**Background**
A public broadcaster is re-equipping its news and current affairs studios and buys by tender. It needs a robotic camera pedestal: a wheeled base with a height column that carries a pan and tilt head, camera and prompter. It runs from the control room, but an operator must be able to take it over on the studio floor.

**Goals**
- Carry 85 kg on the mounting face, with its centre of gravity 300 mm above that face and up to 50 mm off the column's axis.
- Set the mounting face anywhere from 730 mm or lower to 1,280 mm or higher, at 120 mm/s or faster.
- Travel in any direction at 250 mm/s without turning the camera.
- Let an operator push, steer and change height by hand, also with the mains off. Steering by hand takes no more than 80 N.
- Find its floor position again after it has been moved by hand.

**Constraints**
- Pass a studio door 800 mm wide; weigh no more than 145 kg without the head.
- Stay upright on a 10° tilt, fully loaded and raised, and, on a level floor, take a 150 N sideways push from the operator.
- Take the broadcaster's heads: four 3/8 inch bolts on a 111 mm circle.
- Run on 110 to 240 V and draw no more than 750 W at peak, without the head.
- Emergency stops to ISO 13850 within reach from either side; stop on touching an obstacle at floor level.
- Smooth indoor floors, 15 to 30 °C.
- 80 a year. This is a premium product: smooth movement and service life count for more than price.
- The maker has a general machine shop, a sheet metal shop, printers and an assembly hall. Its suppliers offer moulding, casting, forging, extrusion, plastic forming, spinning, gear cutting, heat treatment, coating and electronics.

The designer's answer:

## What the brief asks of the machine

Pedestal and load come to 130 + 85 = 215 kg, or 2,110 N on the floor. Three cases size most parts:

- **Tipping:** full load, full height, payload 50 mm off the axis.
- **Side push:** 150 N at the operator's grip with the column up.
- **Loss of load:** the camera comes off a raised, balanced column.

## Decisions

**1. Four trucks, as far out as the door allows.** The base is 780 mm wide. The driven wheels sweep 116 mm about their pivots, so pivots 252 mm from each centreline leave 15 mm to the side skirts. I estimate the raised centre of gravity at 0.91 m, shifted 20 mm by the off-centre payload. It tips at atan((252 − 20)/910) = 14°. Three trucks in the same square leave at most 156 mm to the tipping line, or 8.5°, which fails.

**2. Twin wheels on each truck.** Each 32 mm tyre scrubs only about its own middle: 0.8 × 2,110 N × 32/4 mm = 13.5 N m for all four trucks. One 64 mm tyre per truck would need 27 N m. The wheels are 125 mm, with polyurethane tyres. Two trucks on one diagonal are driven through differentials, so their wheels can turn at different speeds while steering.

**3. One chain steers all four.** Four steering servos would save the chain, but could not be steered by hand with the mains off. The pivots stand 53 chain pitches apart, so the 06B loop closes at a whole 236.
- A 100 W servo at 100:1 gives 25 N m rated and 30 peak, against 13.5 needed.
- At 30 N m the chain pulls 30/0.0365 = 820 N.
- The steered stubs are 20 mm with a 6 × 6 × 14 key: 2 × 30,000/(20 × 2.5 × 14) = 86 MPa on its flank.

**4. Wheel drive.** Each driven truck has a 100 W servo, a 32:1 gearbox and a 2:1 bevel pair, giving 16 N m at the axle. Two trucks push with 2 × 16/0.0625 = 510 N. Rolling takes about 40 N, and reaching 250 mm/s in one second 54 N. Top speed is 3,000/64 rpm × π × 125 mm = 307 mm/s. A tooth clutch opens without power, so the pedestal can be pushed.

**5. A two-stage column.** A single stage would have to move 550 mm. With the head stack taking about 76 mm and the foot 30 mm off the floor, only 74 mm of overlap would remain, and two rows of 32 mm rollers could stand 42 mm apart. Two stages of 385 mm give 770 mm and keep the fixed tube's roller rows 110 mm apart. The push, the offset payload and the height cable's off-centre pull make 113 + 42 + 40 = 195 N m there at 30 °C, so the worst roller takes about 2.2 kN, shared by two M5 screws; on a 10° tilt it would take about 3.1 kN. The tracks are tool steel because rollers would mark the aluminium tubes.

**6. Gas carries the load.** Counterweights would add about 100 kg and break the mass limit. A bare motor lift would leave the operator to raise 1 kN.
- The top tube is the gas tank, and a hollow plunger stands on the middle stage. Three ropes make both stages move equally.
- The plunger carries 2 × (85 + 16) × 9.81 + 11 × 9.81 = 2,090 N, with the stage masses estimated. That is 15.1 bar on 42 mm.
- The plunger grows to 49 mm at its top, which offsets the fall in pressure as the gas expands.
- Hoop stress beside the tank's end threads is at most 2.1 × 36/(8.5 − 5) = 22 MPa.

**7. A winch pulls down.** The tank is charged 2 bar over balance at 15 °C, which keeps about 270 N in one 4 mm cable; at 30 °C it is 400 N. If the load is lost then, the cable holds 2 × 85 × 9.81 + 400 N, or about 2.1 kN, and up to 210 N more just after a fast descent; the 200 W winch is rated 2.3 kN and has a brake. That leaves about 1%, before any shock as the load goes. The brake must hold at least 2,280 × 0.04/160 = 0.57 N m at the motor; its torque and the shock are to be worked out before release, then a loss of load tested. The head rises at 2 × 3,000/160 rpm × π × 80 mm = 157 mm/s. In manual mode a tension sensor lets the winch follow the hand.

**8. A steering ring that rises with the camera.** The 635 mm ring turns a telescopic square shaft behind the column. A 3:1 belt at the top cuts a 30 N m hand torque to 10 N m in the shaft, and a 1:3 belt restores it at the pivot. Hand force is 13.5/0.305 = 44 N before friction.

**9. None of the pedestal's own leads crosses a moving joint.** All the pedestal's motors stand on the chassis. The power and control boxes are drawers between the trucks. Leads to the rear pivots and knobs are tied to two rails, clear of chain and belt.

**10. Stops and sensing.** Two stop buttons in series drop the contactor for the 48 V drives. The 24 V supply stays on, so the drive and steering clutches stay closed and the servo brakes hold. Pressure-sensitive strips ring the skirt's foot, and two sensors read floor targets.

## Making 80 a year

No part justifies an injection mould.

- **Chassis:** 19 mm 6061 plate, its pivot bores milled in one set-up so that the four pivots are parallel.
- **Column tubes:** 6063 extrusions; the outer two have their pads, ribs and screw bosses in the profile.
- **Base cover and shrouds:** vacuum-formed ABS, so walls are drafted and edges rounded.
- **Skirts, trays, brackets:** laser-cut and bent or rolled steel.
- **Spindles, axles, hubs:** turned steel and aluminium.
- **Weight trays:** sand-cast A356; **steering hub:** spun 5052.
- **Mode knobs, shroud bosses, window covers:** printed ABS.
- **Bought:** servos, clutches, bearings, gears, chain, belts, ropes, seals, supplies and valves.

## Assembly and service

1. Fit each pivot's two bearings with a steel spacer between their inner rings. The spindle's pressing force then passes through the spacer and not the balls.
2. Screw the pivots to the chassis and press in the trucks.
3. Fit winch, chain and tensioner; align each truck on its keyless bush.
4. Build the two moving stages on the bench, with the rollers between them. Dowel on the fixed tube, lower the stages in, and draw its six rollers onto their tracks.
5. Drop the lower belt over the steering shaft before the top ring closes the way.
6. Add ropes, clutches, servos, drawers, covers and shrouds.
7. Build head plate and ring on the bench, close the tank with them, then charge and trim.

For service, the drawers slide out and the roller covers peel off.

## Check against the brief

| Target | Verdict |
|---|---|
| 85 kg payload | Lift met by calculation: 15.1 bar balances it, and the gas parts are rated 21; strength of rollers, their screws and tracks still to be worked out; load test to come |
| Face 730 to 1,280 mm | Met: 660 to 1,430 mm |
| 120 mm/s in height | Met by estimate: 157 mm/s; the fastest full-load rise at 15 °C takes 210 N of the 270 N in the cable; to be tested |
| 250 mm/s travel | Met on a flat floor: 307 mm/s; the trucks have no springs, so grip where the floor is uneven is to be tested |
| 800 mm door | Met: 780 mm wide, 784 mm long over the fuse holder |
| 145 kg | Met: 130 kg |
| 10° tilt | Met by estimate: 14°; to be tested |
| 150 N side push | Does not tip it: 150 N × 1.29 m = 193 N m, against 2,110 N × 0.232 m = 490 N m; strength at 2.2 kN per roller and sway to be tested |
| Steering under 80 N | 44 N before friction; to be tested |
| Push and steer without mains | Met: without power the drive and steering clutches open and the ring clutch closes |
| Change height without mains | **Missed:** the winch brake holds; with mains the winch follows the hand, to be tested |
| Head bolts | Met: 111 mm circle |
| 750 W | To be tested: both supplies at full output draw about (600 + 75)/0.9 = 750 W, with no margin, so the drives' joint current must be capped below the 48 V supply's 12.5 A |
| 110 to 240 V | Met: both supplies take 100 to 240 V |
| Emergency stops | **Missed** in height: one at each front corner, but only 0.39 m high, below the 0.6 m that the standard recommends; conformity to be assessed |
| Obstacle stop | **Missed** for anything under 28 mm high, which passes below the strips; above that they only signal the control board, outside the stop loop, to be tested; at the rear a wall meets the fuse holder 4 mm before the strip |
| Floor position | Provided; to be tested |
| Smooth movement, service life | Not shown: life of rollers, ropes, belts and ram seal to be worked out for the studios' daily use, then an endurance run |
| Cost | Not costed |

**Trade-offs I accept**
- The winch stays engaged, which is meant to hold the column if its load is lost but costs height change without mains until step 3 is done.
- Turning the base about its column also needs mains.
- Gas pressure follows temperature. A full charge is 17.1 bar lowered at 15 °C, and is filled 0.06 bar higher for each kelvin that the hall is warmer. It reaches 18.1 × 303/288 − 1 = 18.0 bar at 30 °C, and the heat of a fast descent adds up to an estimated 210 N/1,385 mm² = 1.5 bar. The gas parts are therefore rated 21 bar, where the relief valve opens. A 17.5 bar rating would need the charge set warm, which leaves about 150 N in the cable at 15 °C, while the fastest rise takes an estimated 210 N.
- The tank comes to 21 bar × 2.52 litres = 53 bar litres. Above 50, the European pressure equipment directive asks for a conformity assessment, which is still to be done before release.
- The sliding shaft leaves about 0.5° of play between ring and wheels.
- The wheel drives' 4 mm keys see 2 × 15,000/(12 × 1.5 × 10) = 167 MPa at short peaks, so they need an endurance test.

## Next steps

None of these changes is in the model that follows yet, and all three hold up its release:

1. **Obstacle stop:** bring skirts and strips down close to the floor and wire the strips into the stop loop through a safety relay. Set the fuse holder, mains switch and plugs back behind the rear strip's face. The door leaves them only 10 mm more a side, while the pedestal runs 31 mm in 0.1 s: work out how far they must give as it stops, and if need be move trucks and boxes inward and recheck tipping.
2. **Stop buttons:** lift both on posts to at least 0.6 m, clear of hands on the lowered ring and of the camera as it pans and tilts. The lowered ring passes only 39 mm inside the buttons' middles, so work out where the posts can stand and what carries them.
3. **Height without mains:** add a battery for the winch, tension sensor, control board and stop loop. Work out its size; charging must fit within the 750 W.

design.py (build123d, millimetres) builds the pieces and their assembly, and ends with product, the parts list, where each made piece names the folder of its shop programs. Its other words: bodies: what moves as one, the first standing still; joins: how the copies of a body hold; joints: a tree, each at 0 in the pose drawn; stops: copies that meet at the end of a range; loops: pins that close a linkage; couples: gears, screws, belts and cables; rolls: how it runs on the floor; cables: drawn only; order: each copy with the way it comes from, and how far; show: about six seconds of the product at work; along: threaded on before the wire is fixed; prop: only held or worked on; carries: the load of its use; yearly: how many are made in a year; spec: the ratings, loads, sizes and flows of such a product; drives: what moves each axis; tools: tool points with their payload; tolerances: datums, sizes and fits that matter, by piece. Part 1 of 5:

FILE: design.py
"""Robotic and manual studio camera pedestal: four steered twin-wheel trucks, a gas-balanced two-stage column, a steering ring."""

import math
from collections import defaultdict
from contextlib import contextmanager
from functools import cache, partial

from build123d import *


# ---------------------------------------------------------------- sizes
# Base outside
SKIRT_HALF, SKIRT_R, SKIRT_Z0, SKIRT_Z1, SKIRT_T = 386, 140, 28, 154, 2.28
SEAM, SEAM_GAP = 144, 0.8
BUMPER_T, BUMPER_H, BUMPER_BEVEL = 4, 28, 8
EDGE = SKIRT_HALF - SKIRT_T  # the chassis' edge, on which the skirts lie
SKIRT_SCREW_Z, SKIRT_LOW_Z, CORNER_SCREW, CORNER_STUD, SIDE_SCREW = 137, 84, 200, 163, 128
PANEL_SCREW, PANEL_SCREW_Z = 112, 145
COVER_HALF, COVER_R, COVER_DRAFT, COVER_T, COVER_EDGE_R, COVER_SCREW_Z = 382.5, 136.5, 4, 2.9, 8.5, 286
DOME_TOP, DOME_R, COVER_HOLE = 334, 2300, 154
WAIST, WAIST_Y, WAIST_BLEND = 5, (155, 197), 100  # the shallow recess in each side wall, under the handle
SHOULDER_IN, SHOULDER_OUT, SHOULDER_Z, SHOULDER_R = 178, 355, 330, 14
TURRET_R, TURRET_Z, TURRET_EDGE_R, ROOT_R = 77, 363, 8, 3  # radii that a hot sheet draws over
KNOB_D, KNOB_WELL = 94, 24
HANDLE_D, HANDLE_X, HANDLE_Y, HANDLE_Z, HANDLE_BEND = 19, 316, 140, 355, 34
CLAMP_Y, CLAMP_L, CLAMP_H, CLAMP_FINGERS, CLAMP_FINGER, CLAMP_GAP = 237, 98, 25, 7, 18, 11

# Chassis and boxes
CHASSIS_Z0, CHASSIS_Z1 = 131, 150
CHASSIS_T = CHASSIS_Z1 - CHASSIS_Z0
CABLE_WINDOW, SIDE_WINDOW = (205, 170, 60), (195, 80, 130)  # middle from the column, size in x, size in y
TRAY_HALF, TRAY_FLANGE, TRAY_Y0, TRAY_Z, TRAY_T, TRAY_LIP, TRAY_SCREW_Y = 125, 17, 152, 36, 1.52, 38, (164, 350)
TRAY_SCREW_X, TRAY_FLOOR = TRAY_HALF + 10, TRAY_Z + TRAY_T
LIP_SCREW, LIP_SCREW_Z = 95, 64
SIDE_BRACKET_HALF, SIDE_BRACKET_Z, SIDE_BRACKET_FLANGE, SIDE_BRACKET_SCREW = 178, 66, 30, (EDGE - 19, 100)
COVER_BRACKET_W, COVER_BRACKET_FOOT, COVER_BRACKET_SCREWS = 30, 332, (342, 360)
SENSOR_X, SENSOR_SIZE, SENSOR_SCREW = 315, (36, 60, 70), 22
SOCKET_Z, SOCKET_HOLE, SOCKET_SCREW = 102, 24, (9.5, 12)  # the D cut-out of panel connectors
INLET_X, MAINS_SWITCH_X, FUSE_X, OUTLET_X, NETWORK_X = 100, 66, 38, (4, -30), (-66, -100)
UNITS = {"48 V supply": ((-15, 210), (200, 100, 40)), "24 V supply": ((62, 309), (99, 82, 30)),  # middle and size, in the power box
         "Contactor": ((-20, 300), (45, 58, 40)), "Network bridge": ((-85, 305), (60, 70, 25))}
EARTH_STUD, PANEL_STUD = (105, 185), (112, 81)  # in the power tray, in the rear panel
SHUNT = ((-100, -123), (70, 60, 30))  # middle and size, on the chassis
RAIL_X, RAIL_HALF, RAIL_TOP, RAIL_FOOT, RAIL_SCREW = 150, 75, 296, 26, (135, 55)
SERVO_DRIVE, SERVO_DRIVE_X, SERVO_DRIVE_Y = (52, 90, 28), (-87, -29, 29, 87), -205
BOARD, BOARD_Y, BOARD_T, BOARD_STAND, BOARD_HOLES = (160, 100), -318, 1.6, 10, (75, 90, 3, 2)  # holes: steps and counts
PLUG_ROW, PLUG_STEP, PLUG_HIGH = 35, 11, 9
INNER_PLUGS = ("Left stop", "Rear left clutch", "Front left clutch", "Mode knob", "Left lamp", "Front lamp", "Right lamp", "Release", "Changeover knob", "Ring clutch", "Front right clutch", "Right stop", "Bumper")
PLUGS = {**{name: ((k - 6) * PLUG_STEP, PLUG_ROW) for k, name in enumerate(INNER_PLUGS)},  # on the board
         **{name: (x, -PLUG_ROW) for name, x in (("Left sensor", -34), ("Drives", -19), ("Encoder", -3), ("Right sensor", 14), ("Contactor", 27), ("Supply", 58))}, "Network": (-60, -24),
         "Rear left changeover": (-73, 22), "Front right changeover": (73, 22)}
JACK_PEGS, JACK_PEG_D = (11.43, -3.67), 3.2  # of the network jack: apart, and in front of its middle
BUMPER_LEAD, GROMMET_HOLE, GROMMET_D = (100, 47), 8, 12  # through the front panel, behind the strip
TRIMMER, TRIMMER_Z = (42, -42.5), 56  # on the board; its screw looks through the tray's lip
BRAKE_AT, BRAKE_D, BRAKE_LIFT, BRAKE_KNOB_Z = (185, 120), 16, 14, 341  # the parking brake, behind the column
BRAKE_END_D, BRAKE_PIN = 12, 5  # the stem's end in the knob; its cross pin, above the shoulder

# Steering chain and pivots
CHAIN_PITCH, SPROCKET_TEETH, CHAIN_RUN, CHAIN_Z = 9.525, 24, 53, 187  # 06B; pitches from pivot to pivot
CHAIN_PIN = (3.28, 13.5)  # ISO 606: across, long
PIVOT = CHAIN_RUN * CHAIN_PITCH / 2
SPROCKET_R = CHAIN_PITCH / 2 / math.sin(math.pi / SPROCKET_TEETH)
CHAIN_BACK = PIVOT + SPROCKET_R + 4.1
STEER_POSE = -30
HOUSING_D, HOUSING_FLANGE, HOUSING_FLANGE_T, HOUSING_SCREW_R = 58, 92, 8, 38
PIVOT_BEARING_Z = (128, 160)
HOUSING_BORE, SPINDLE_SHOULDER = 41, 31  # between the bearings' seats; under the lower inner ring
SPACER_PLAY, SPACER_LEAD_IN, SPACER_COLLAR = 0.2, 0.8, (HOUSING_BORE - 1, 4)  # between the inner rings; its collar: across, thick
SPINDLE_D, SPINDLE_FLANGE, SPINDLE_SPIGOT, SPINDLE_TOP, SPINDLE_SCREW = 25, 84, 46, 194, (30, 14)
SPROCKET_Z0, SPROCKET_Z1, LOCK_D = 172, 190, 32
CHANGEOVER_D, CHANGEOVER_HUB, CHANGEOVER_Z, CHANGEOVER_SCREW_R, CHANGEOVER_FOOT = 96, 42, (164.5, 176), 55, 20
CLUTCH_Z, CLUTCH_SPLIT, CLUTCH_D, CLUTCH_FIELD_D, CLUTCH_SCREW_R, CLUTCH_KEY_Z = 196, 213, 56, 62, 25, 204
STUB_D, STUB_HUB = 20, 32  # the free spindles' stubs and the steering gearbox's shaft; the clutch hubs on them
STUB_KEY_L, STUB_KEY_W, STUB_KEYWAY_CORNER = 14, 6, 2  # key DIN 6885 B, which bears over its whole length
BRIDGE_Z, BRIDGE_T, BRIDGE_SIDE, POST_XY, GEARBOX_SCREW = 230, 6.35, 134, 55, 28
TENSIONER_X, TENSIONER_GRUB = -170, 60  # along the chain's front run, beside the steering servo's sprocket; the grub screw's length
TENSIONER_BACK = {"chain": 44, "belt": 48}  # from a pad's face to its post

# Trucks
WHEEL_D, WHEEL_W, RIM_D, SHAFT_D = 125, 32, 100, 12
AXLE_Z, TRUCK_TOP = WHEEL_D / 2, 120
DRIVE_WHEEL_Y, FREE_WHEEL_Y, WHEEL_BOSS = 66, 45, 10  # inner faces; the tyres run outside the spindle's flange
BUSH_D, BUSH_L, BUSH_FLANGE_T = 15, 10, 1.5
CASE_HALF, CASE_T, CASE_ROOM, CASE_ROOM_T, CASE_SCREW = 48, 54, 86, 39, 38
CAGE_D, CAGE_ROOM, CAGE_ROOM_T, CAGE_T, CAGE_SCREW_R, TRUNNION_END = 57, 42, 24.5, 29, 24.75, 64
BEVEL_MODULE, PINION_TEETH, CROWN_TEETH, MITRE_MODULE, MITRE_TEETH = 2, 20, 40, 1.5, 18
PINION_PIN, SIDE_GEAR_PIN, HALF_SHAFT_Y = 48.5, 19, 12
YOKE_HALF, YOKE_T, FREE_AXLE_D = 38, 56, 15

# Column
STROKE, RISE = 385, 316  # of each stage; how far each stands out
TRACK_W, TRACK_T, TRACK_L = 25, 3, 535
MIDDLE_TRACKS, TOP_TRACKS, ROPES = (270, 30, 150), (210, 330, 90), (0, 120, 240)
FIXED_R, FIXED_BORE, FIXED_TOP, FIXED_PAD, FIXED_BOSS_R, FIXED_BOSS_TURN = 90, 85, 556, 44, 91.5, 20
FIXED_ROLLER_Z, MIDDLE_ROLLER_Z, FIXED_DOWEL_TURNS = (424, 534), (756, 869), (70, 210)
ROLLER_D, ROLLER_W, AXLE_L, AXLE_FLATS, AXLE_SCREW = 32, 15, 42, 7, 15
AXLE_GAP = 0.5  # under each end of an axle: its two screws draw the roller onto the track, at 0.23 N m
AXLE_BED = AXLE_FLATS / 2 + AXLE_GAP
MIDDLE_R, MIDDLE_BORE, MIDDLE_Z0, MIDDLE_Z1, MIDDLE_SEAT, MIDDLE_BOSS_R = 79, 74, 350, 891, 77, 70
RIB_TIP, RIB_IN, RIB_OUT = 46.5, 10, 20
WINDOW_W, WINDOW_H, WINDOW_LEDGE = 62, 36, 70
FOOT_T, CAP_T, RING_PLATE_T = 8, 6, 4.76
TANK_R, TANK_BORE, TANK_Z0, TANK_Z1, TANK_SEAT = 44.5, 36, 682, 1258, 42
TANK_SCREW_R = (TANK_R + TANK_BORE) / 2
FIXED_ROLLER_R = MIDDLE_SEAT + TRACK_T + ROLLER_D / 2
MIDDLE_ROLLER_R = TANK_SEAT + TRACK_T + ROLLER_D / 2
TANK_RAW, TANK_LEAD_IN = 35.5, (0.8, 1.4)  # as extruded; both ends are bored to TANK_BORE and led in for their O-rings
# The ram is a hollow plunger whose taper offsets the fall of pressure: the tank holds 1.89 litres lowered and 2.52 raised, and the plunger grows
# from 42 to 49 across at its seal, so the thrust stays within 1% over the stroke. 85 kg and the stages ask 2090 N, which is 15.1 bar lowered.
# At 15 degrees the charge is 2 bar more (12.6 bar raised), which keeps 270 N in the height cable; cooling and the seal take 210 N of that in the fastest rise.
ROD_D, ROD_TOP_D, ROD_BORE, ROD_COLLAR = 42, 49, 37, (56, 6)
ROD_CAP_T, ROD_SCREW_R, VALVE_WELL = 12, 14.5, (16, 6)
PLUG_T, SPIGOT_L, GAS_R, TUBE_PLAY = 8, 13, 27, 0.08
GLAND, SEAL_D, SEAL_FLOOR, SEAL_LIP, GLAND_RING_T, RAM_BUFFER_T = (2.9, 5), 60, 2, 11, 4, 6  # GLAND: depth and width for a 3.5 cord
TAPER_Z = (TANK_Z0 + SEAL_LIP - RISE, TANK_Z0 + SEAL_LIP + STROKE - RISE)
ROD_COLLAR_Z = TANK_Z0 + SPIGOT_L + GLAND_RING_T + RAM_BUFFER_T + STROKE - RISE
STOP_PIN_Z, STOP_PIN_TIP = FIXED_TOP - (STROKE - RISE) - 5, 81.8  # three 6 mm pins meet the top ring 2 past the stroke's end
ROPE_D, ROPE_PULLEY_D, ROPE_PULLEY_W, ROPE_PULLEY_Z, ROPE_LUG_Z = 2.5, 50, 11.4, MIDDLE_Z0 + 29, TANK_Z0 + 62
ROPE_IN, ROPE_OUT, ROPE_STUD_R = 50.5, 81, 85  # from the column's axis; the pulleys stand askew between the two runs
ROPE_SKEW = math.degrees(math.acos((ROPE_IN**2 + ROPE_OUT**2 - ROPE_PULLEY_D**2) / (2 * ROPE_IN * ROPE_OUT)))
EAR_TURN, EAR_W, EAR_IN, EAR_OUT, EAR_T, LINK_R, LINK_L, LINK_T = 310, 32, 62, 110, 14, 98, 42, 4
LINK_Z, BLOCK_Z, BUFFER_AT = MIDDLE_Z1 + EAR_T / 2, FIXED_TOP + RING_PLATE_T + 3 + RISE, (88, -3)
CABLE_D, WINCH_Y, WINCH_Z, DRUM_D, DRUM_X, DRUM_PITCH, WINCH_SHAFT = 4, -127, 205, 80, (41, 71), 5, 20
OUTER_BLOCK, GEARBOX_BLOCK = (52, 14), (92, 17)  # the drum's bearing blocks: width, thickness
TENSION_Z, TENSION_SCREW, TENSION_FACE = 415, 32, 113  # the cable's tension sensor, on the drag knob's pad

# Shrouds and what they carry
FLARE_R, FLARE_Z, SHROUD_R0, SHROUD_SEAM_Z, SHROUD_TOP, SHROUD_R1, SHROUD_T = 174, 360, 138, 485, 572, 120, 2.5
SHROUD_SLOPE = math.degrees(math.atan2(SHROUD_R0 - SHROUD_R1, SHROUD_TOP - FLARE_Z))
BULGE_W, BULGE_Y, BULGE_DRAFT = 52, 155, 3  # behind the column
SHROUD_SCREWS, SHROUD_SCREW_Z = (230, 350, 110), (474, 552)
SHROUD_EDGE_R, SHROUD_SWELL = 5, 0.2  # a radius that a hot sheet draws over, and how much thicker it stays near that edge
SHROUD_SEAT_R, SHROUD_BOSS_D, WINDOW_CORNER, WINDOW_SEAT = FIXED_R + 3, 14, 2.5, (3, 4)  # WINDOW_SEAT: width and depth of the upper covers' ledges
UPPER_WINDOW, LOWER_WINDOW = (54, 530, 567), (44, 406, 442)  # width, from, to
LAMP_Z, DRAG_TURN, DRAG_Z, RELEASE_TURN, RELEASE_Z = 368, 305, 536, 335, 545
CATCH_TURN, CATCH_W, CATCH_PIVOT, CATCH_SWING, CATCH_Z = 180, 16, (101, 547), 9, 520
CHEEK_IN, CHEEK_OUT, CHEEK_R, DRAG_PAD = CATCH_W / 2 + 0.7, 20, 110, (FIXED_R + 3, 13)  # ribs of the fixed tube

# Head plate, hub and ring
HEAD_FACE, HEAD_PLATE_R, HEAD_BOLT_R, PORT_Z = 1292, 90, 55.5, 1276
WEIGHT_TRAY_R, WEIGHT_TRAY_Z, WEIGHT_TRAY_RIM, WEIGHT_TRAY_TOP, POCKET_TURN, WEIGHT_TRAYS = 154, 1260, 1271, 1287, 52, (255, 75)
HUB_R, HUB_TOP, HUB_WEB_R, HUB_KNEE, HUB_Z0, HUB_T, HUB_HOLE = 184, 1256, 149, 1234, 1215, 4.76, 70
RING_D, RING_TUBE, RING_Z = 635, 25, 1148
RING_R = (RING_D - RING_TUBE) / 2
SPOKES, SPOKE_W, SPOKE_T, SPOKE_SCREWS = (45, 165, 285), 26, (12, 17), (114, 130)  # thick at the hub and at the ring
MARKERS, MARKER_L = (180, 0), 36
CARRIER_Z, CARRIER_T, CARRIER_R, RING_ROLLER_R, RING_ROLLER_D, RING_RIB_Z, GEAR_SCREW_R = 1216, 4.76, 175, 57.5, 17, 1231, 80

# Telescopic steering shaft and its belts (HTD 5M)
SHAFT_Y, SHAFT_SIDES, SHAFT_WALL, SHAFT_POSE, COLLAR_JOURNAL, END_PLAY = 130, (8, 12, 16), 0.9, 60, 25, 0.3
LINER_L, LINER_WALL, LINER_PLAY, EYE_FLOAT, SHAFT_PLATE_T, SHAFT_PLATE_SCREW, SHAFT_HOLE = 30, 1, 0.06, 1, 6.35, (9, 26), 42
BOND_GAP = 0.1  # across a seat that is bonded with retaining compound
SHAFT_ROD_Z, SHAFT_MIDDLE_Z, SHAFT_LOWER_Z = (790, 1239.5), (454, 899.5), (120, 561)
BELT_PITCH, TOP_BELT_W, BOTTOM_BELT_W, BELT_LAND = 5, 9, 15, 0.57
BOTTOM_TEETH_W = BOTTOM_BELT_W + 2  # of both pulleys of the bottom belt
RING_TEETH, TOP_TEETH, BOTTOM_TEETH, CLUTCH_TEETH = 96, 32, 24, 72
TOP_BELT_Z, BOTTOM_BELT_Z, BELT_BACK = 1229, 205.5, 1.2
BOTTOM_BELT_RUN, BELT_PAD = math.hypot(PIVOT, PIVOT - SHAFT_Y), (140, -17.5)  # its pad: along the belt and beside its middle

PAYLOAD, MOST_BAR = 85, 21  # kg on the head face; gas pressure at which the relief valve opens

# The bought pan and tilt head, by its outside only
HEAD_R, HEAD_HALF, HEAD_BODY_Z, TILT_Z, ADAPTOR_TOP = 110, 104, 1328, 1722, HEAD_FACE + 23

PITCHES = {3: 0.5, 4: 0.7, 5: 0.8, 6: 1, 8: 1.25, 10: 1.5, 12: 1.75, 16: 2}
CLEARANCES = {3: 3.4, 4: 4.5, 5: 5.5, 6: 6.6, 8: 9}
CLINCH_HOLE = 6.4
SEAT_GRIP = 0.01  # off the radius of a bearing's seat: N7
DOWEL_GRIP = 0.03  # an undersize reamer, for a dowel in aluminium
X, Y, Z = Vector(1, 0, 0), Vector(0, 1, 0), Vector(0, 0, 1)
BOTTOM = (Align.CENTER, Align.CENTER, Align.MIN)
TOP = (Align.CENTER, Align.CENTER, Align.MAX)
LOW = (Align.MIN, Align.CENTER, Align.MIN)
QUARTERS = ((1, 1), (-1, 1), (-1, -1), (1, -1))


# ---------------------------------------------------------------- helpers
def polar(r, turn, z=0, side=0):
    """The point r out in the direction turn, and side to the left of it."""
    return Vector(r, side, z).rotate(Axis.Z, turn)


def facing(point, way, across=None):
    """A place at point whose z looks along way."""
    return Plane(Vector(point), x_dir=across, z_dir=Vector(way)).location


def outline(points, plane=Plane.XY):
    """A face through corners (u, v); a third number rounds that corner."""
    face = Face(Wire.make_polygon([p[:2] for p in points]))
    for u, v, r in (p for p in points if len(p) > 2):
        face = face.fillet_2d(r, [face.vertices().sort_by_distance((u, v, 0))[0]])
    return plane * face


def half_section(points):
    """The half section of a turned piece through corners (r, z); a third number chamfers that corner."""
    corners = []
    for before, p, after in zip([points[-1], *points], points, [*points[1:], points[0]]):
        here = Vector(p[:2])
        corners += [here + (Vector(q[:2]) - here).normalized() * p[2] for q in (before, after)] if len(p) > 2 else [here]
    return Face(Wire.make_polygon([(c.X, 0, c.Y) for c in corners]))


def strip_section(points, t, r, plane):
    """The section of sheet t thick that lies left of the line through points, bent with the inside radius r."""
    p = [Vector(q) for q in points]
    ways = [(b - a).normalized() for a, b in zip(p, p[1:])]
    left = [Z.cross(w) for w in ways]
    near, far = [tuple(p[0])[:2]], [tuple(p[0] + left[0] * t)[:2]]
    for k in range(1, len(p) - 1):
        turns_left = ways[k - 1].cross(ways[k]).Z > 0
        other = p[k] + (left[k - 1] + left[k]) * (t / (1 + left[k - 1].dot(left[k])))
        near.append((p[k].X, p[k].Y, r + t if turns_left else r))
        far.append((other.X, other.Y, r if turns_left else r + t))
    return outline([*near, tuple(p[-1])[:2], tuple(p[-1] + left[-1] * t)[:2], *far[::-1]], plane)


def drilled(at, along, d, depth, **more):
    """A hole that starts at a point; more: countersink, ream, flat."""
    return dict(at=Vector(at), along=Vector(along).normalized(), d=d, depth=depth, **more)


def reamed(at, along, d, depth):
    return drilled(at, along, round(d - (0.2 if d < 13 else 0.5), 1), depth + 1, ream=d)


def tapped(at, along, m, length, spare=2, pitch=None):
    """A thread of that length; the drill goes spare pitches further."""
    step = pitch or PITCHES[m]
    return drilled(at, along, round(m - step + 0.01, 1), round(length + spare * step, 1), tap=m, tap_depth=length, **({"pitch": pitch} if pitch else {}))


def countersunk(at, along, m, depth):
    return drilled(at, along, CLEARANCES[m], depth, countersink=round(2.24 * m + 0.05, 1))


def drill(holes):
    """Cuts the holes from the part that is being built."""
    tools = []
    for h in holes:
        r, mouth = h.get("ream", h["d"]) / 2, h.get("tap", h.get("ream", h["d"])) / 2
        side = [(mouth, -2), (mouth, h["tap_depth"]), (r, h["tap_depth"])] if "tap" in h else [(r, -2)]
        if "countersink" in h:
            side = [(h["countersink"] / 2, -2), (h["countersink"] / 2, 0), (r, h["countersink"] / 2 - r)]
        section = half_section([(0, -2), *side, (r, h["depth"]), (0, h["depth"] + (0 if h.get("flat") else 0.6 * r))])
        tools.append(Solid.revolve(section, 360, Axis.Z).moved(facing(h["at"], h["along"])))
    add(tools, mode=Mode.SUBTRACT)


def pitch_r(teeth):
    return teeth * BELT_PITCH / (2 * math.pi)


def belt_groove(teeth, mouth=2.4):
    """A groove of an HTD 5M pulley: 2.2 deep, with an R 1.6 floor, flanks that open at 8 degrees, and R 0.5 tips."""
    tip = pitch_r(teeth) - BELT_LAND
    side = [(tip + mouth, mouth), (tip + 0.02, mouth), (tip + 0.02, 1.73, 0.5), (tip - 2.2, 1.42, 1.6)]
    return outline([*side, *[(p[0], -p[1], *p[2:]) for p in side[::-1]]])


def cut_belt_grooves(teeth, z0, z1):
    """In the part that is being built."""
    with PolarLocations(0, teeth):
        add(Solid.extrude(Pos(Z=z0) * belt_groove(teeth), Z * (z1 - z0)), mode=Mode.SUBTRACT)


def groove_r(teeth):
    return pitch_r(teeth) - BELT_LAND - 0.6


def dome_z(r):
    return DOME_TOP - DOME_R + math.sqrt(DOME_R**2 - r**2)


def shroud_r(z):
    return SHROUD_R0 + (SHROUD_R1 - SHROUD_R0) * (z - FLARE_Z) / (SHROUD_TOP - FLARE_Z)


def draft(height):
    return height * math.tan(math.radians(COVER_DRAFT))


# ---------------------------------------------------------------- base: cover, skirts, fittings
WALL_OUT = Y.rotate(Axis.X, COVER_DRAFT)  # square to the cover's rear wall
COVER_SCREW = Vector(0, COVER_HALF - draft(COVER_SCREW_Z - CHASSIS_Z1), COVER_SCREW_Z)
CLAMP_PLACE = Pos(0, CLAMP_Y, dome_z(CLAMP_Y)) * Rot(X=-math.degrees(math.asin(CLAMP_Y / DOME_R)))
CLAMP_SCREWS = [CLAMP_PLACE * Pos(s * (CLAMP_FINGER + CLAMP_GAP) / 2, 0, 0) for s in (-1, 1)]
WELL_Z = TURRET_Z - KNOB_WELL
WALLS = [Rot(Z=a) * Pos(Y=-WAIST if a % 180 else 0) for a in (0, 90, 180, 270)]  # from the rear wall to each of the four
COVER_HOLES = [*[drilled((wall * Pos(COVER_SCREW)).position, -WALL_OUT.rotate(Axis.Z, 90 * k), 5.5, 6) for k, wall in enumerate(WALLS)],
               drilled((*BRAKE_AT, dome_z(math.hypot(*BRAKE_AT))), -Z, BRAKE_D + 2, 8),
               *[drilled(p.position, -Plane(p).z_dir, 4.5, 6) for p in CLAMP_SCREWS],
               *[drilled((x * HANDLE_X, y * HANDLE_Y, dome_z(HANDLE_X) - 1), -Z, HANDLE_D + 2, 12) for x, y in QUARTERS],
               *[drilled((x * PIVOT, y * PIVOT, TURRET_Z if y < 0 else WELL_Z), -Z, 22.5 if y < 0 else 16.5, 6) for x, y in QUARTERS]]


@cache
def cover_body(inset, below=0):
    """The cover as a solid, inset from its outer face: domed deck, and four turrets on square shoulders."""
    foot = 262  # the turrets start inside the deck
    with BuildPart() as turret:
        near, far = SHOULDER_IN - PIVOT - draft(SHOULDER_Z - foot) + inset, SHOULDER_OUT - PIVOT + draft(SHOULDER_Z - foot) - inset
        small = SHOULDER_R + draft(SHOULDER_Z - foot) - inset
        plan = outline([(near, 0), (near, far, small), (far, far, far - 5), (far, near, small), (0, near)], Plane.XY.offset(foot))
        extrude(plan, amount=SHOULDER_Z - inset - foot, dir=Z, taper=COVER_DRAFT)
        fillet(turret.edges().group_by(Axis.Z)[-1].filter_by(lambda e: e.center().X + e.center().Y > near + 1), TURRET_EDGE_R - inset)
        drum = outline([(0, foot), (TURRET_R - inset + draft(TURRET_Z - foot), foot), (TURRET_R - inset + draft(inset), TURRET_Z - inset, TURRET_EDGE_R - inset), (0, TURRET_Z - inset)], Plane.XZ)
        revolve(drum.rotate(Axis.Z, 45))
        fillet(turret.edges(Select.NEW), ROOT_R + 1 + inset)
    with BuildPart() as body:
        grow = draft(below) - inset
        half, shift = COVER_HALF + grow, grow * math.tan(math.atan2(WAIST, WAIST_Y[1] - WAIST_Y[0]) / 2)
        side = [(half - WAIST, WAIST_Y[0] - shift, WAIST_BLEND - grow), (half, WAIST_Y[1] - shift, WAIST_BLEND + grow), (half, half, COVER_R + grow)]
        plan = [(x * u, y * v, r) for x, y in QUARTERS for u, v, r in side[::x * y]]
        extrude(outline(plan, Plane.XY.offset(CHASSIS_Z1 - below)), amount=DOME_TOP - CHASSIS_Z1 + below + 5, dir=Z, taper=COVER_DRAFT)
        with Locations((0, 0, DOME_TOP - DOME_R)):
            Sphere(DOME_R - inset, rotation=(0, 90, 0), mode=Mode.INTERSECT)
        fillet(body.faces().filter_by(GeomType.SPHERE)[0].outer_wire().edges(), COVER_EDGE_R - inset)
        with PolarLocations(PIVOT * math.sqrt(2), 4, 45), Locations(Rot(Z=-45)):
            add(turret.part)
        deck = body.faces().filter_by(GeomType.SPHERE).sort_by(SortBy.AREA)[-1]
        fillet([edge for root in deck.inner_wires() for edge in root.edges()], ROOT_R + inset)
        rim = KNOB_D / 2 + 3 + inset  # the wells in which the two knobs lie
        well = outline([(0, WELL_Z - inset), (rim - draft(KNOB_WELL), WELL_Z - inset, 3 + inset), (rim, TURRET_Z - inset, TURRET_EDGE_R - inset), (rim + 10, TURRET_Z - inset), (rim + 10, TURRET_Z + 5), (0, TURRET_Z + 5)], Plane.XZ)
        with Locations((-PIVOT, PIVOT), (PIVOT, PIVOT)):
            add(Solid.revolve(well, 360, Axis.Z), mode=Mode.SUBTRACT)
    return body.part


def make_base_cover():
    with BuildPart() as cover:
        add(cover_body(0))
        add(cover_body(COVER_T, 5), mode=Mode.SUBTRACT)
        Cylinder(COVER_HOLE, TURRET_Z, align=BOTTOM, mode=Mode.SUBTRACT)
        split(bisect_by=Plane.XY.offset(CHASSIS_Z1 + 0.6))  # it hangs on its brackets, clear of the chassis
        drill(COVER_HOLES)
    return cover.part


def make_corner_skirt(hand):
    """The rear right corner, or with hand = -1 its mirror image."""
    start = SEAM + SEAM_GAP / 2
    with BuildPart() as skirt:
        section = strip_section([(SKIRT_HALF, start), (SKIRT_HALF, SKIRT_HALF), (start, SKIRT_HALF)], SKIRT_T, SKIRT_R - SKIRT_T, Plane.XY.offset(SKIRT_Z0))
        extrude(section, amount=SKIRT_Z1 - SKIRT_Z0, dir=Z)
        drill([drilled((CORNER_SCREW, SKIRT_HALF, SKIRT_SCREW_Z), -Y, 5.5, 4), drilled((SKIRT_HALF, CORNER_STUD, SKIRT_LOW_Z), -X, 5, 4)])
        if hand < 0:
            mirror(about=Plane.YZ, mode=Mode.REPLACE)
    return skirt.part


def panel_blank():
    """A flat panel between two seams, at the rear."""
    with Locations((0, SKIRT_HALF - SKIRT_T / 2, SKIRT_Z0)):
        Box(2 * SEAM - SEAM_GAP, SKIRT_T, SKIRT_Z1 - SKIRT_Z0, align=BOTTOM)


def panel_holes(places, d):
    return [drilled((x, SKIRT_HALF, z), -Y, d, 4) for x, z in places]


SIDE_PANEL_SCREWS = [(s * SIDE_SCREW, z) for z in (SKIRT_SCREW_Z, SKIRT_LOW_Z) for s in (-1, 1)]
SOCKETS = (INLET_X, *OUTLET_X, *NETWORK_X)
SOCKET_SCREWS = [(x + s * SOCKET_SCREW[0], SOCKET_Z + s * SOCKET_SCREW[1]) for x in SOCKETS for s in (-1, 1)]
REAR_PANEL_HOLES = panel_holes(SOCKET_SCREWS, 3.4) + panel_holes([PANEL_STUD], 5)


def make_side_panel():
    with BuildPart() as panel:
        panel_blank()
        drill(panel_holes(SIDE_PANEL_SCREWS, 5.5))
    return panel.part


def slotted_panel():
    """It drops out when its two screws are eased."""
    with BuildPart() as panel:
        panel_blank()
        with BuildSketch(Plane.XZ.offset(-SKIRT_HALF)):
            with Locations((-PANEL_SCREW, PANEL_SCREW_Z + 10), (PANEL_SCREW, PANEL_SCREW_Z + 10)):
                SlotCenterToCenter(20, 5.5, rotation=90)
        extrude(amount=SKIRT_T, mode=Mode.SUBTRACT)
    return panel.part


def make_front_panel():
    with BuildPart() as panel:
        add(slotted_panel())
        drill(panel_holes([(-BUMPER_LEAD[0], BUMPER_LEAD[1])], GROMMET_D + 2))
    return panel.part


def make_rear_panel():
    with BuildPart() as panel:
        add(slotted_panel())
        drill(panel_holes([(x, SOCKET_Z) for x in SOCKETS], SOCKET_HOLE) + panel_holes([(MAINS_SWITCH_X, SOCKET_Z), (FUSE_X, SOCKET_Z)], 16.3))
        drill(panel_holes([(s * LIP_SCREW, LIP_SCREW_Z) for s in (-1, 1)], 5.5) + REAR_PANEL_HOLES)
    return panel.part


HANDLE_HOLES = [tapped((0, s * HANDLE_Y, CHASSIS_Z1), Z, 8, 20) for s in (-1, 1)]


def make_handle():  # solid bar, so that its ends can be tapped
    with BuildPart() as handle:
        with BuildLine(Plane.YZ) as path:
            FilletPolyline((-HANDLE_Y, CHASSIS_Z1), (-HANDLE_Y, HANDLE_Z), (HANDLE_Y, HANDLE_Z), (HANDLE_Y, CHASSIS_Z1), radius=HANDLE_BEND)
        with BuildSketch(Plane((0, -HANDLE_Y, CHASSIS_Z1))):
            Circle(HANDLE_D / 2)
        sweep(path=path.line)
        drill(HANDLE_HOLES)
    return handle.part


KNOB_H = KNOB_WELL - 6


def make_mode_knob():
    """A sunk disc with two finger wells and a bar between them."""
    with BuildPart() as knob:
        Cylinder(KNOB_D / 2, KNOB_H, align=BOTTOM)
        chamfer(knob.edges().filter_by(GeomType.CIRCLE), 1)
        with BuildSketch(Plane.XY.offset(3)) as wells:
            Circle(KNOB_D / 2 - 7)
            Rectangle(14, KNOB_D, mode=Mode.SUBTRACT)
            fillet(wells.vertices(), 5)
        extrude(amount=KNOB_H, mode=Mode.SUBTRACT)
        Box(6, 6, 12, align=BOTTOM, mode=Mode.SUBTRACT)  # for the switch's 6 mm square shaft
    return knob.part


def make_cable_clamp():
    """A comb: cables are pressed between its fingers."""
    step = CLAMP_FINGER + CLAMP_GAP
    with BuildPart() as clamp:
        with BuildSketch(Plane.YZ):
            with BuildLine():
                Polyline((-CLAMP_L / 2 + 3, 14), (-CLAMP_L / 2, 0), (CLAMP_L / 2, 0), (CLAMP_L / 2 - 3, 14))
                ThreePointArc((CLAMP_L / 2 - 3, 14), (0, CLAMP_H), (-CLAMP_L / 2 + 3, 14))
            make_face()
        extrude(amount=(CLAMP_FINGERS * step - CLAMP_GAP) / 2, both=True)
        with Locations((0, 0, 4)), GridLocations(step, 0, CLAMP_FINGERS - 1, 1):
            Box(CLAMP_GAP, CLAMP_L, CLAMP_H, align=BOTTOM, mode=Mode.SUBTRACT)
        drill([drilled((s * step / 2, 0, 4), -Z, 4.5, 5) for s in (-1, 1)])
    return clamp.part


# ---------------------------------------------------------------- base: chassis and sheet metal
def unit_screws(centre, size):
    """Where the two screws hold a boxed unit down."""
    return [Vector(centre[0] + s * (size[0] / 2 - 10), centre[1] + s * (size[1] / 2 - 10)) for s in (-1, 1)]


PIVOTS = [Vector(x * PIVOT, y * PIVOT) for x, y in QUARTERS]  # rear right, rear left, front left, front right
HOUSING_SCREWS = [polar(HOUSING_SCREW_R, a) for a in (0, 90, 180, 270)]
POSTS = [Vector(x * POST_XY, y * POST_XY) for x, y in QUARTERS]
FIXED_BOSSES = [polar(FIXED_BOSS_R, a + s * FIXED_BOSS_TURN) for s in (1, -1) for a in MIDDLE_TRACKS]
FIXED_DOWELS = [polar(FIXED_BOSS_R, a) for a in FIXED_DOWEL_TURNS]
CHANGEOVER_SCREWS = [Vector(0, s * CHANGEOVER_SCREW_R) for s in (-1, 1)]
SHAFT_PLATE_SCREWS = [Vector(s * SHAFT_PLATE_SCREW[0], SHAFT_Y - SHAFT_PLATE_SCREW[1]) for s in (-1, 1)]
COVER_BRACKET_FEET = [(wall * Pos(Y=r)).position for wall in WALLS for r in COVER_BRACKET_SCREWS]
TRAY_SCREWS = [Vector(s * TRAY_SCREW_X, y) for y in TRAY_SCREW_Y for s in (-1, 1)]
WINCH_SCREWS = [Vector(x + way * thick / 2, WINCH_Y + s * (width / 2 - 8)) for x, way, (width, thick) in zip(DRUM_X, (-1, 1), (OUTER_BLOCK, GEARBOX_BLOCK)) for s in (-1, 1)]
BOTTOM_BELT_AT = Pos(PIVOT, PIVOT) * Rot(Z=math.degrees(math.atan2(SHAFT_Y - PIVOT, -PIVOT)))
TENSIONERS = {"chain": (Pos(TENSIONER_X, -CHAIN_BACK) * Rot(Z=180), CHAIN_Z), "belt": (BOTTOM_BELT_AT * Pos(*BELT_PAD) * Rot(Z=180), BOTTOM_BELT_Z)}  # the pad's face, its height
TENSIONER_SCREWS = [(at * Pos(s * 12, TENSIONER_BACK[name])).position for name, (at, _) in TENSIONERS.items() for s in (-1, 1)]
RAIL_SCREWS = [Vector(x * RAIL_SCREW[0], y * RAIL_SCREW[1]) for x, y in QUARTERS]
SENSOR_SCREWS = [Vector(x * SENSOR_X, y * SENSOR_SCREW) for x, y in QUARTERS]
HANDLE_FEET = [Vector(x * HANDLE_X, y * HANDLE_Y) for x, y in QUARTERS]
BRAKE_HOLE = tapped((*BRAKE_AT, CHASSIS_Z1), -Z, BRAKE_D, CHASSIS_T + 4)
CHASSIS_HOLES = [
    *[tapped(p + q + Z * CHASSIS_Z1, -Z, 6, CHASSIS_T + 2) for p in PIVOTS for q in HOUSING_SCREWS],
    *[tapped(p + q.rotate(Axis.Z, 90) + Z * CHASSIS_Z1, -Z, 6, CHASSIS_T + 2) for p in PIVOTS[1::2] for q in CHANGEOVER_SCREWS],
    *[reamed(p + Z * CHASSIS_Z1, -Z, 6 - DOWEL_GRIP, CHASSIS_T + 1) for p in FIXED_DOWELS], BRAKE_HOLE,
    *[tapped(p + Z * CHASSIS_Z1, -Z, 8, CHASSIS_T + 3) for p in [p + q for p in PIVOTS for q in POSTS]],
    *[tapped(p + Z * CHASSIS_Z1, -Z, 5, CHASSIS_T + 2) for p in [*TRAY_SCREWS, *(-p for p in TRAY_SCREWS), *RAIL_SCREWS,
      *(Vector(x * SIDE_BRACKET_SCREW[0], y * SIDE_BRACKET_SCREW[1]) for x, y in QUARTERS), *COVER_BRACKET_FEET]],
    *[drilled(p + Z * CHASSIS_Z1, -Z, d, CHASSIS_T + 1) for d, places in ((6.6, FIXED_BOSSES + TENSIONER_SCREWS + WINCH_SCREWS), (9, HANDLE_FEET), (5.5, SHAFT_PLATE_SCREWS), (4.5, SENSOR_SCREWS + unit_screws(*SHUNT))) for p in places]]
CHASSIS_EDGE_HOLES = [h for x, y in QUARTERS for h in (tapped((x * CORNER_SCREW, y * EDGE, SKIRT_SCREW_Z), Y * -y, 5, 12),
                      tapped((x * PANEL_SCREW, y * EDGE, PANEL_SCREW_Z), Y * -y, 5, 12), tapped((x * EDGE, y * SIDE_SCREW, SKIRT_SCREW_Z), X * -x, 5, 12))]


def make_chassis():
    with BuildPart() as chassis:
        with BuildSketch(Plane.XY.offset(CHASSIS_Z0)):
            RectangleRounded(2 * EDGE, 2 * EDGE, SKIRT_R)
            Circle(FIXED_BORE, mode=Mode.SUBTRACT)
            with Locations(*PIVOTS):
                Circle(HOUSING_D / 2, mode=Mode.SUBTRACT)
            with Locations((0, SHAFT_Y)):
                Circle(SHAFT_HOLE / 2, mode=Mode.SUBTRACT)
            with GridLocations(0, 2 * CABLE_WINDOW[0], 1, 2):
                RectangleRounded(*CABLE_WINDOW[1:], 20, mode=Mode.SUBTRACT)
            with GridLocations(2 * SIDE_WINDOW[0], 0, 2, 1):
                RectangleRounded(*SIDE_WINDOW[1:], 30, mode=Mode.SUBTRACT)
        extrude(amount=CHASSIS_T)
        chamfer(chassis.faces().sort_by(Axis.Z)[-1].edges(), 0.6)
        drill(CHASSIS_HOLES + CHASSIS_EDGE_HOLES)
    return chassis.part


BOARD_SCREWS = [p.position + Y * BOARD_Y for p in GridLocations(*BOARD_HOLES).local_locations]
STANDOFF_HOLES = [drilled(-p + Z * TRAY_Z, Z, 4.2, 3) for p in BOARD_SCREWS]


def tray_blank():
    """A drawer: a U with two flanges, and a lip behind the panel. Its inner end hangs by open slots on two shoulder screws."""
    wide = TRAY_HALF + TRAY_FLANGE
    under = CHASSIS_Z0 - TRAY_T
    line = [(-wide, under), (-TRAY_HALF, under), (-TRAY_HALF, TRAY_Z), (TRAY_HALF, TRAY_Z), (TRAY_HALF, under), (wide, under)]
    extrude(strip_section(line, TRAY_T, 2, Plane.XZ.offset(-TRAY_Y0)), amount=EDGE - 8 - TRAY_Y0, dir=Y)
    extrude(strip_section([(EDGE - 8, TRAY_Z), (EDGE, TRAY_Z), (EDGE, TRAY_Z + TRAY_LIP)], TRAY_T, 2, Plane.YZ), amount=TRAY_HALF - 10, both=True)
    drill([drilled(p + Z * CHASSIS_Z0, -Z, d, 3) for d, places in ((6.6, TRAY_SCREWS[:2]), (5.5, TRAY_SCREWS[2:])) for p in places])
    with Locations(*[p + Z * CHASSIS_Z0 for p in TRAY_SCREWS[:2]]):
        Box(6.6, 20, 2 * TRAY_T, align=(Align.CENTER, Align.MAX, Align.CENTER), mode=Mode.SUBTRACT)


def make_power_tray():
    with BuildPart() as tray:
        tray_blank()
        drill([drilled(p + Z * TRAY_Z, Z, 4.5, 3) for unit in UNITS.values() for p in unit_screws(*unit)] + [drilled((*EARTH_STUD, TRAY_Z), Z, 5, 3)])
        drill([drilled((s * LIP_SCREW, EDGE, LIP_SCREW_Z), -Y, CLINCH_HOLE, 3) for s in (-1, 1)])
    return tray.part


def make_control_tray():
    """Built at the rear, like the power tray; it is turned to the front."""
    with BuildPart() as tray:
        tray_blank()
        drill([drilled(-p + Z * TRAY_Z, Z, 4.5, 3) for x in SERVO_DRIVE_X for p in unit_screws((x, SERVO_DRIVE_Y), SERVO_DRIVE)])
        drill([drilled((-BUMPER_LEAD[0], EDGE, BUMPER_LEAD[1]), -Y, GROMMET_HOLE, 3), drilled((-TRIMMER[0], EDGE, TRIMMER_Z), -Y, 10, 3)] + STANDOFF_HOLES)
    return tray.part


def make_side_bracket():
    with BuildPart() as bracket:
        line = [(EDGE, SIDE_BRACKET_Z), (EDGE, CHASSIS_Z0), (EDGE - SIDE_BRACKET_FLANGE, CHASSIS_Z0)]
        extrude(strip_section(line, SKIRT_T, 2.5, Plane.XZ), amount=SIDE_BRACKET_HALF, both=True)
        for s in (-1, 1):
            drill([drilled((SIDE_BRACKET_SCREW[0], s * SIDE_BRACKET_SCREW[1], CHASSIS_Z0), -Z, 5.5, 4),
                   drilled((EDGE, s * SIDE_SCREW, SKIRT_LOW_Z), -X, CLINCH_HOLE, 4), drilled((EDGE, s * CORNER_STUD, SKIRT_LOW_Z), -X, 6, 4)])
    return bracket.part


COVER_SEAT = COVER_SCREW - WALL_OUT * COVER_T


def make_cover_bracket():
    with BuildPart() as bracket:
        line = [(COVER_BRACKET_FOOT, CHASSIS_Z1), (COVER_SEAT.Y + draft(COVER_SEAT.Z - CHASSIS_Z1), CHASSIS_Z1), (COVER_SEAT.Y - draft(8), COVER_SEAT.Z + 8)]
        extrude(strip_section(line, SKIRT_T, 2.5, Plane.YZ), amount=COVER_BRACKET_W / 2, both=True)
        drill([drilled((0, y, CHASSIS_Z1), Z, 5.5, 4) for y in COVER_BRACKET_SCREWS] + [drilled(COVER_SEAT, -WALL_OUT, CLINCH_HOLE, 4)])
    return bracket.part


def make_cable_rail():
    """The leads to the rear are tied to its holes, clear of the chain and the belt."""
    with BuildPart() as rail:
        line = [(RAIL_X - RAIL_FOOT, CHASSIS_Z1), (RAIL_X, CHASSIS_Z1), (RAIL_X, RAIL_TOP)]
        extrude(strip_section(line, TRAY_T, 2, Plane.XZ), amount=RAIL_HALF, both=True)
        drill([drilled((RAIL_SCREW[0], s * RAIL_SCREW[1], CHASSIS_Z1), Z, 5.5, 3) for s in (-1, 1)])
        drill([drilled((RAIL_X, s * (RAIL_HALF - 12), RAIL_TOP - 9 - 14 * k), -X, 6, 3) for s in (-1, 1) for k in range(6)])
    return rail.part


WINCH_HIGH, WINCH_SEAT, WINCH_PILOT = WINCH_Z - CHASSIS_Z1, (42, 7), (60, 3.5)  # seat of a 6806 bearing, the gearbox's pilot
OUTER_SEAT = (WINCH_SEAT[0] - 2 * SEAT_GRIP, WINCH_SEAT[1])  # the outer block's seat grips; the gearbox block's is H7, and the drum's bearing slides into it
WINCH_BOLTS = [polar(35, a) for a in (0, 90, 180, 270)]

KEEPERS, KEEPER_SEAT = [polar((DRUM_D + CABLE_D) / 2 + 3.5, a) for a in (45, 135, 225, 315)], 12  # four pins keep a slack cable in its groove
GEARBOX_BLOCK_HOLES = [reamed(p, Z, 6 - DOWEL_GRIP, GEARBOX_BLOCK[1] + 1) for p in KEEPERS]
WINCH_BOLT_HOLES = [countersunk(p, Z, 6, GEARBOX_BLOCK[1] + 1) for p in WINCH_BOLTS]


def block_feet(width, thick):
    return [tapped((s * (width / 2 - 8), -WINCH_HIGH, thick / 2), Y, 6, 14) for s in (-1, 1)]


def make_winch_block(width, thick, seat_d):
    """z along the drum's axis, y up; the bearing lies on the drum's side."""
    seat = seat_d / 2
    with BuildPart() as block:
        extrude(outline([(-width / 2, -WINCH_HIGH, 1), (width / 2, -WINCH_HIGH, 1), (width / 2, width / 2 + 2, 10), (-width / 2, width / 2 + 2, 10)]), amount=thick, dir=Z)
        revolve(half_section([(0, 0), (seat + 0.5, 0), (seat, 0.5), (seat, WINCH_SEAT[1]), (seat - 2, WINCH_SEAT[1]), (seat - 2, thick), (0, thick)]), mode=Mode.SUBTRACT)
        drill(block_feet(width, thick))
    return block.part


def make_gearbox_block():
    with BuildPart() as block:
        add(make_winch_block(*GEARBOX_BLOCK, WINCH_SEAT[0]))
        drill(GEARBOX_BLOCK_HOLES + WINCH_BOLT_HOLES + [drilled((0, 0, GEARBOX_BLOCK[1]), -Z, *WINCH_PILOT, flat=True)])
    return block.part


DRUM_L, DRUM_KEYWAY, DRUM_GROOVE_R = DRUM_X[1] - DRUM_X[0], (WINCH_SHAFT / 2 + 2.8, 6), 2.5
DRUM_FLOOR, DRUM_ANCHOR = (DRUM_D - CABLE_D) / 2, (28, DRUM_L - DRUM_PITCH)
DRUM_BARREL = DRUM_FLOOR + 1.4
DRUM_MOUTH = Vector(math.sqrt(DRUM_FLOOR**2 - DRUM_ANCHOR[0] ** 2), -DRUM_ANCHOR[0])
DRUM_HOLES = [drilled((0, -DRUM_ANCHOR[0], DRUM_L - 1), -Z, 14, DRUM_L + 1),  # the cable's end runs in at a slant, to a swaged stop in the large hole
              drilled(DRUM_MOUTH + Vector(2, 0, DRUM_ANCHOR[1]), -X, CABLE_D + 0.5, DRUM_MOUTH.X)]
DRUM_START = DRUM_ANCHOR[1] + DRUM_PITCH * (math.atan2(DRUM_MOUTH.Y, DRUM_MOUTH.X) / (2 * math.pi) - 6)  # of the helix, on the +x side


def winch_drum_blank():
    end = [(WINCH_SHAFT / 2, -WINCH_SEAT[1], 0.5), (15, -WINCH_SEAT[1], 0.5), (15, 0), (16.5, 0), (16.5, 1), (DRUM_BARREL, 1)]
    with BuildPart() as blank:
        revolve(half_section(end + [(p[0], DRUM_L - p[1], *p[2:]) for p in end[::-1]]))
    return blank.part


def make_winch_drum():
    """It runs in its own two bearings, so that the gearbox takes torque only. Its left-handed groove leads from the anchor across the barrel, and holds 2.6 dead turns and the stroke's 1.5."""
    centre = DRUM_FLOOR + DRUM_GROOVE_R
    with BuildPart(mode=Mode.PRIVATE) as turn:
        with BuildSketch(Plane.XZ), Locations((centre, 0)):
            Circle(DRUM_GROOVE_R)
            with Locations((DRUM_GROOVE_R - 0.8, 0)):
                Rectangle(2 * DRUM_GROOVE_R, 2 * DRUM_PITCH, mode=Mode.SUBTRACT)
        sweep(path=Edge.make_helix(DRUM_PITCH, DRUM_PITCH, centre, lefthand=True), is_frenet=True)
    with BuildPart() as drum:
        add(winch_drum_blank().rotate(Axis.Z, 90))
        for k in range(8):
            add(turn.part.moved(Pos(Z=DRUM_START + k * DRUM_PITCH)), mode=Mode.SUBTRACT)
        Box(*DRUM_KEYWAY, 3 * DRUM_L, align=(Align.MIN, Align.CENTER, Align.CENTER), mode=Mode.SUBTRACT)
        drill(DRUM_HOLES)
    return drum.part


TENSIONER_BAR, TENSIONER_H = (40, 20), 68
TENSIONER_HOLES = [*[tapped((0, 10, z - CHASSIS_Z1), -Y, 8, 23) for _, z in TENSIONERS.values()], *[tapped((s * 12, 0, 0), Z, 6, 14) for s in (-1, 1)]]


def make_tensioner_post():
    """The lower thread serves the chain, the upper one the belt."""
    with BuildPart() as post:
        Box(*TENSIONER_BAR, TENSIONER_H, align=BOTTOM)
        drill(TENSIONER_HOLES)
    return post.part


TENSION_PAD_T, TENSION_PAD_FACE = 27, 11
TENSION_PAD_HOLES = [tapped((0, 0, TENSION_PAD_T), -Z, 8, 18.5)]


def make_tension_pad():
    with BuildPart() as pad:
        revolve(half_section([(0, 0), (TENSION_PAD_FACE, 0), (16, 2), (16, TENSION_PAD_T, 0.5), (0, TENSION_PAD_T)]))
        drill(TENSION_PAD_HOLES)
    return pad.part


GEARBOX_SCREWS = [Vector(x * GEARBOX_SCREW, y * GEARBOX_SCREW) for x, y in QUARTERS]
BRIDGE_HOLES = [countersunk((0, s * CLUTCH_SCREW_R, BRIDGE_T), -Z, 4, BRIDGE_T + 1) for s in (-1, 1)]


def make_motor_bridge():
    """It floats on its posts until the clutch has centred it on the shaft; then its screws are tightened."""
    with BuildPart() as bridge:
        with BuildSketch():
            RectangleRounded(BRIDGE_SIDE, BRIDGE_SIDE, 12)
            Circle(13, mode=Mode.SUBTRACT)
            with Locations(*POSTS):
                Circle(4.5, mode=Mode.SUBTRACT)
            with Locations(*GEARBOX_SCREWS):
                Circle(3.3, mode=Mode.SUBTRACT)
        extrude(amount=BRIDGE_T)
        drill(BRIDGE_HOLES)
    return bridge.part


def make_control_board():
    with BuildPart() as board:
        with BuildSketch():
            Rectangle(*BOARD)
            with GridLocations(*BOARD_HOLES):
                Circle(1.6, mode=Mode.SUBTRACT)
            with Locations(Vector(PLUGS["Network"]) + Y * JACK_PEGS[1]), GridLocations(JACK_PEGS[0], 0, 2, 1):
                Circle(JACK_PEG_D / 2, mode=Mode.SUBTRACT)
        extrude(amount=BOARD_T)
    return board.part


# ---------------------------------------------------------------- pivots and trucks
HOUSING_TOP = CHASSIS_Z1 + HOUSING_FLANGE_T
HOUSING_HOLES = [drilled(p + Z * HOUSING_TOP, -Z, 6.6, HOUSING_FLANGE_T + 1) for p in HOUSING_SCREWS]


def make_pivot_housing():
    """Seats for two 6005 bearings, and a spigot for the chassis' bore."""
    low, high, r, flange = PIVOT_BEARING_Z[0], PIVOT_BEARING_Z[1], HOUSING_D / 2 - 0.02, HOUSING_FLANGE / 2
    seat = 47 / 2 - SEAT_GRIP
    with BuildPart() as housing:
        revolve(half_section([(seat, low, 0.6), (r, low, 1), (r, CHASSIS_Z1), (flange, CHASSIS_Z1, 0.5), (flange, HOUSING_TOP, 0.5), (r, HOUSING_TOP),
                              (r, high + 12, 0.5), (seat, high + 12, 0.6), (seat, high), (HOUSING_BORE / 2, high), (HOUSING_BORE / 2, low + 12), (seat, low + 12)]))
        drill(HOUSING_HOLES)
    return housing.part


SPACER_L, SPACER_BAND = PIVOT_BEARING_Z[1] - PIVOT_BEARING_Z[0] - 12, 0.02  # as long as the housing's shoulders stand apart, within the bearings' end play


def make_pivot_spacer():
    """Between the inner rings: it carries the force that presses the spindle in, so that the balls don't. Its collar keeps it in line until the spindle is in."""
    bore, r, collar, end = (SPINDLE_D + SPACER_PLAY) / 2, SPINDLE_SHOULDER / 2, SPACER_COLLAR[0] / 2, SPACER_L / 2
    half = [(collar, SPACER_COLLAR[1] / 2, 0.8), (r, SPACER_COLLAR[1] / 2), (r, end, 0.3), (bore, end, SPACER_LEAD_IN)]
    with BuildPart() as spacer:
        revolve(half_section([(p[0], -p[1], *p[2:]) for p in half[::-1]] + half))
    return spacer.part


SPINDLE_SCREWS = [Vector(x * SPINDLE_SCREW[0], y * SPINDLE_SCREW[1]) for x, y in QUARTERS]
SPINDLE_FLANGE_TOP, SPINDLE_Z0 = TRUCK_TOP + 6, TRUCK_TOP - 2.5
SPINDLE_HOLES = [countersunk(p + Z * SPINDLE_FLANGE_TOP, -Z, 6, 7) for p in SPINDLE_SCREWS]
CLUTCH_KEYWAY = (SHAFT_D / 2 - 2.5, CLUTCH_KEY_Z, 14, 3.98)
SHAFT_R, STUB_R = [d / 2 - 0.015 for d in (SHAFT_D, STUB_D)]
STUB_Z0, STUB_Z1, STUB_KEY_Z = CLUTCH_Z - 0.1, CLUTCH_SPLIT - 0.5, CLUTCH_Z + STUB_KEYWAY_CORNER + STUB_KEY_L / 2
STUB_KEYWAY_L = STUB_KEY_L + 3 * STUB_KEYWAY_CORNER
STUB_KEYWAY = (STUB_D / 2 - 3.5, CLUTCH_Z + STUB_KEYWAY_L / 2, STUB_KEYWAY_L, STUB_KEY_W - 0.02, STUB_KEYWAY_CORNER)  # DIN 6885, P9; it runs out of the stub's end


def cut_keyway(floor, z, length, width, corner=None):
    """A keyway on the +x side of the shaft that is being built; without a corner radius its ends are round."""
    slot = outline([(u * length / 2, v * width / 2, corner or width / 2 - 0.01) for u, v in QUARTERS], Plane((floor, 0, z), x_dir=Z, z_dir=X))
    extrude(slot, amount=6, dir=X, mode=Mode.SUBTRACT)


def spindle_outside(top=SPINDLE_TOP):
    r, seat = SPINDLE_D / 2, PIVOT_BEARING_Z[0]
    return [(SPINDLE_SPIGOT / 2 - 0.03, SPINDLE_Z0, 0.6), (SPINDLE_SPIGOT / 2 - 0.03, TRUCK_TOP), (SPINDLE_FLANGE / 2, TRUCK_TOP, 0.5), (SPINDLE_FLANGE / 2, SPINDLE_FLANGE_TOP, 0.5),
            (SPINDLE_SHOULDER / 2, SPINDLE_FLANGE_TOP), (SPINDLE_SHOULDER / 2, seat), (r, seat), (r, top, 0.8)]


def make_drive_spindle():
    """Hollow: the drive shaft runs through it in two bushes."""
    with BuildPart() as spindle:
        revolve(half_section([*spindle_outside(), (BUSH_D / 2, SPINDLE_TOP, 0.5), (BUSH_D / 2, SPINDLE_Z0, 0.5)]))
        drill(SPINDLE_HOLES)
    return spindle.part


def make_free_spindle():
    """Solid, with a stub and a shoulder for a clutch, through which the servo or the ring steers all four trucks."""
    with BuildPart() as spindle:
        revolve(half_section([*spindle_outside(STUB_Z0), (STUB_R, STUB_Z0), (STUB_R, STUB_Z1, 0.6), (0, STUB_Z1), (0, SPINDLE_Z0)]))
        cut_keyway(*STUB_KEYWAY)
        drill(SPINDLE_HOLES)
    return spindle.part


def cross_hole(z, r):
    """For a 4 mm spring pin."""
    return drilled((r, 0, z), -X, 4, 2 * r + 1)


DRIVE_SHAFT_HOLES = [cross_hole(AXLE_Z + PINION_PIN, SHAFT_R)]
WHEEL_PIN = DRIVE_WHEEL_Y + WHEEL_W + WHEEL_BOSS / 2
HALF_SHAFT_HOLES = [cross_hole(SIDE_GEAR_PIN, SHAFT_R), cross_hole(WHEEL_PIN, SHAFT_R)]


def make_drive_shaft():
    with BuildPart() as shaft:
        revolve(half_section([(0, AXLE_Z + 34), (SHAFT_R, AXLE_Z + 34, 0.6), (SHAFT_R, CLUTCH_SPLIT - 0.5, 0.6), (0, CLUTCH_SPLIT - 0.5)]))
        cut_keyway(*CLUTCH_KEYWAY)
        drill(DRIVE_SHAFT_HOLES)
    return shaft.part


def make_half_shaft():
    end = DRIVE_WHEEL_Y + WHEEL_W + WHEEL_BOSS
    with BuildPart() as shaft:
        revolve(half_section([(0, HALF_SHAFT_Y), (SHAFT_R, HALF_SHAFT_Y, 0.6), (SHAFT_R, end, 0.6), (0, end)]))
        drill(HALF_SHAFT_HOLES)
    return shaft.part


CASE_TOP = TRUCK_TOP - AXLE_Z
CASE_DOWEL, CASE_SCREW_SEAT, CASE_SEAT_R = (43, CASE_TOP - 9), 38, 42 / 2 - SEAT_GRIP
CASE_HOLES = [*[tapped((-CASE_SCREW, s * CASE_SCREW, 0), Z, 5, 14) for s in (-1, 1)], *[drilled((CASE_SCREW, s * CASE_SCREW, 0), Z, 5.5, CASE_SCREW_SEAT + 2) for s in (-1, 1)],
              *[drilled((s * CASE_DOWEL[0], CASE_DOWEL[1], 0), Z, 3.8, 10, ream=4) for s in (-1, 1)]]
CASE_BACK_HOLES = [drilled((CASE_SCREW, s * CASE_SCREW, CASE_T), -Z, 9.5, CASE_T - CASE_SCREW_SEAT, flat=True) for s in (-1, 1)]
CASE_TOP_HOLES = [tapped((s * SPINDLE_SCREW[0], CASE_TOP, SPINDLE_SCREW[1]), -Y, 6, 11.5) for s in (-1, 1)]
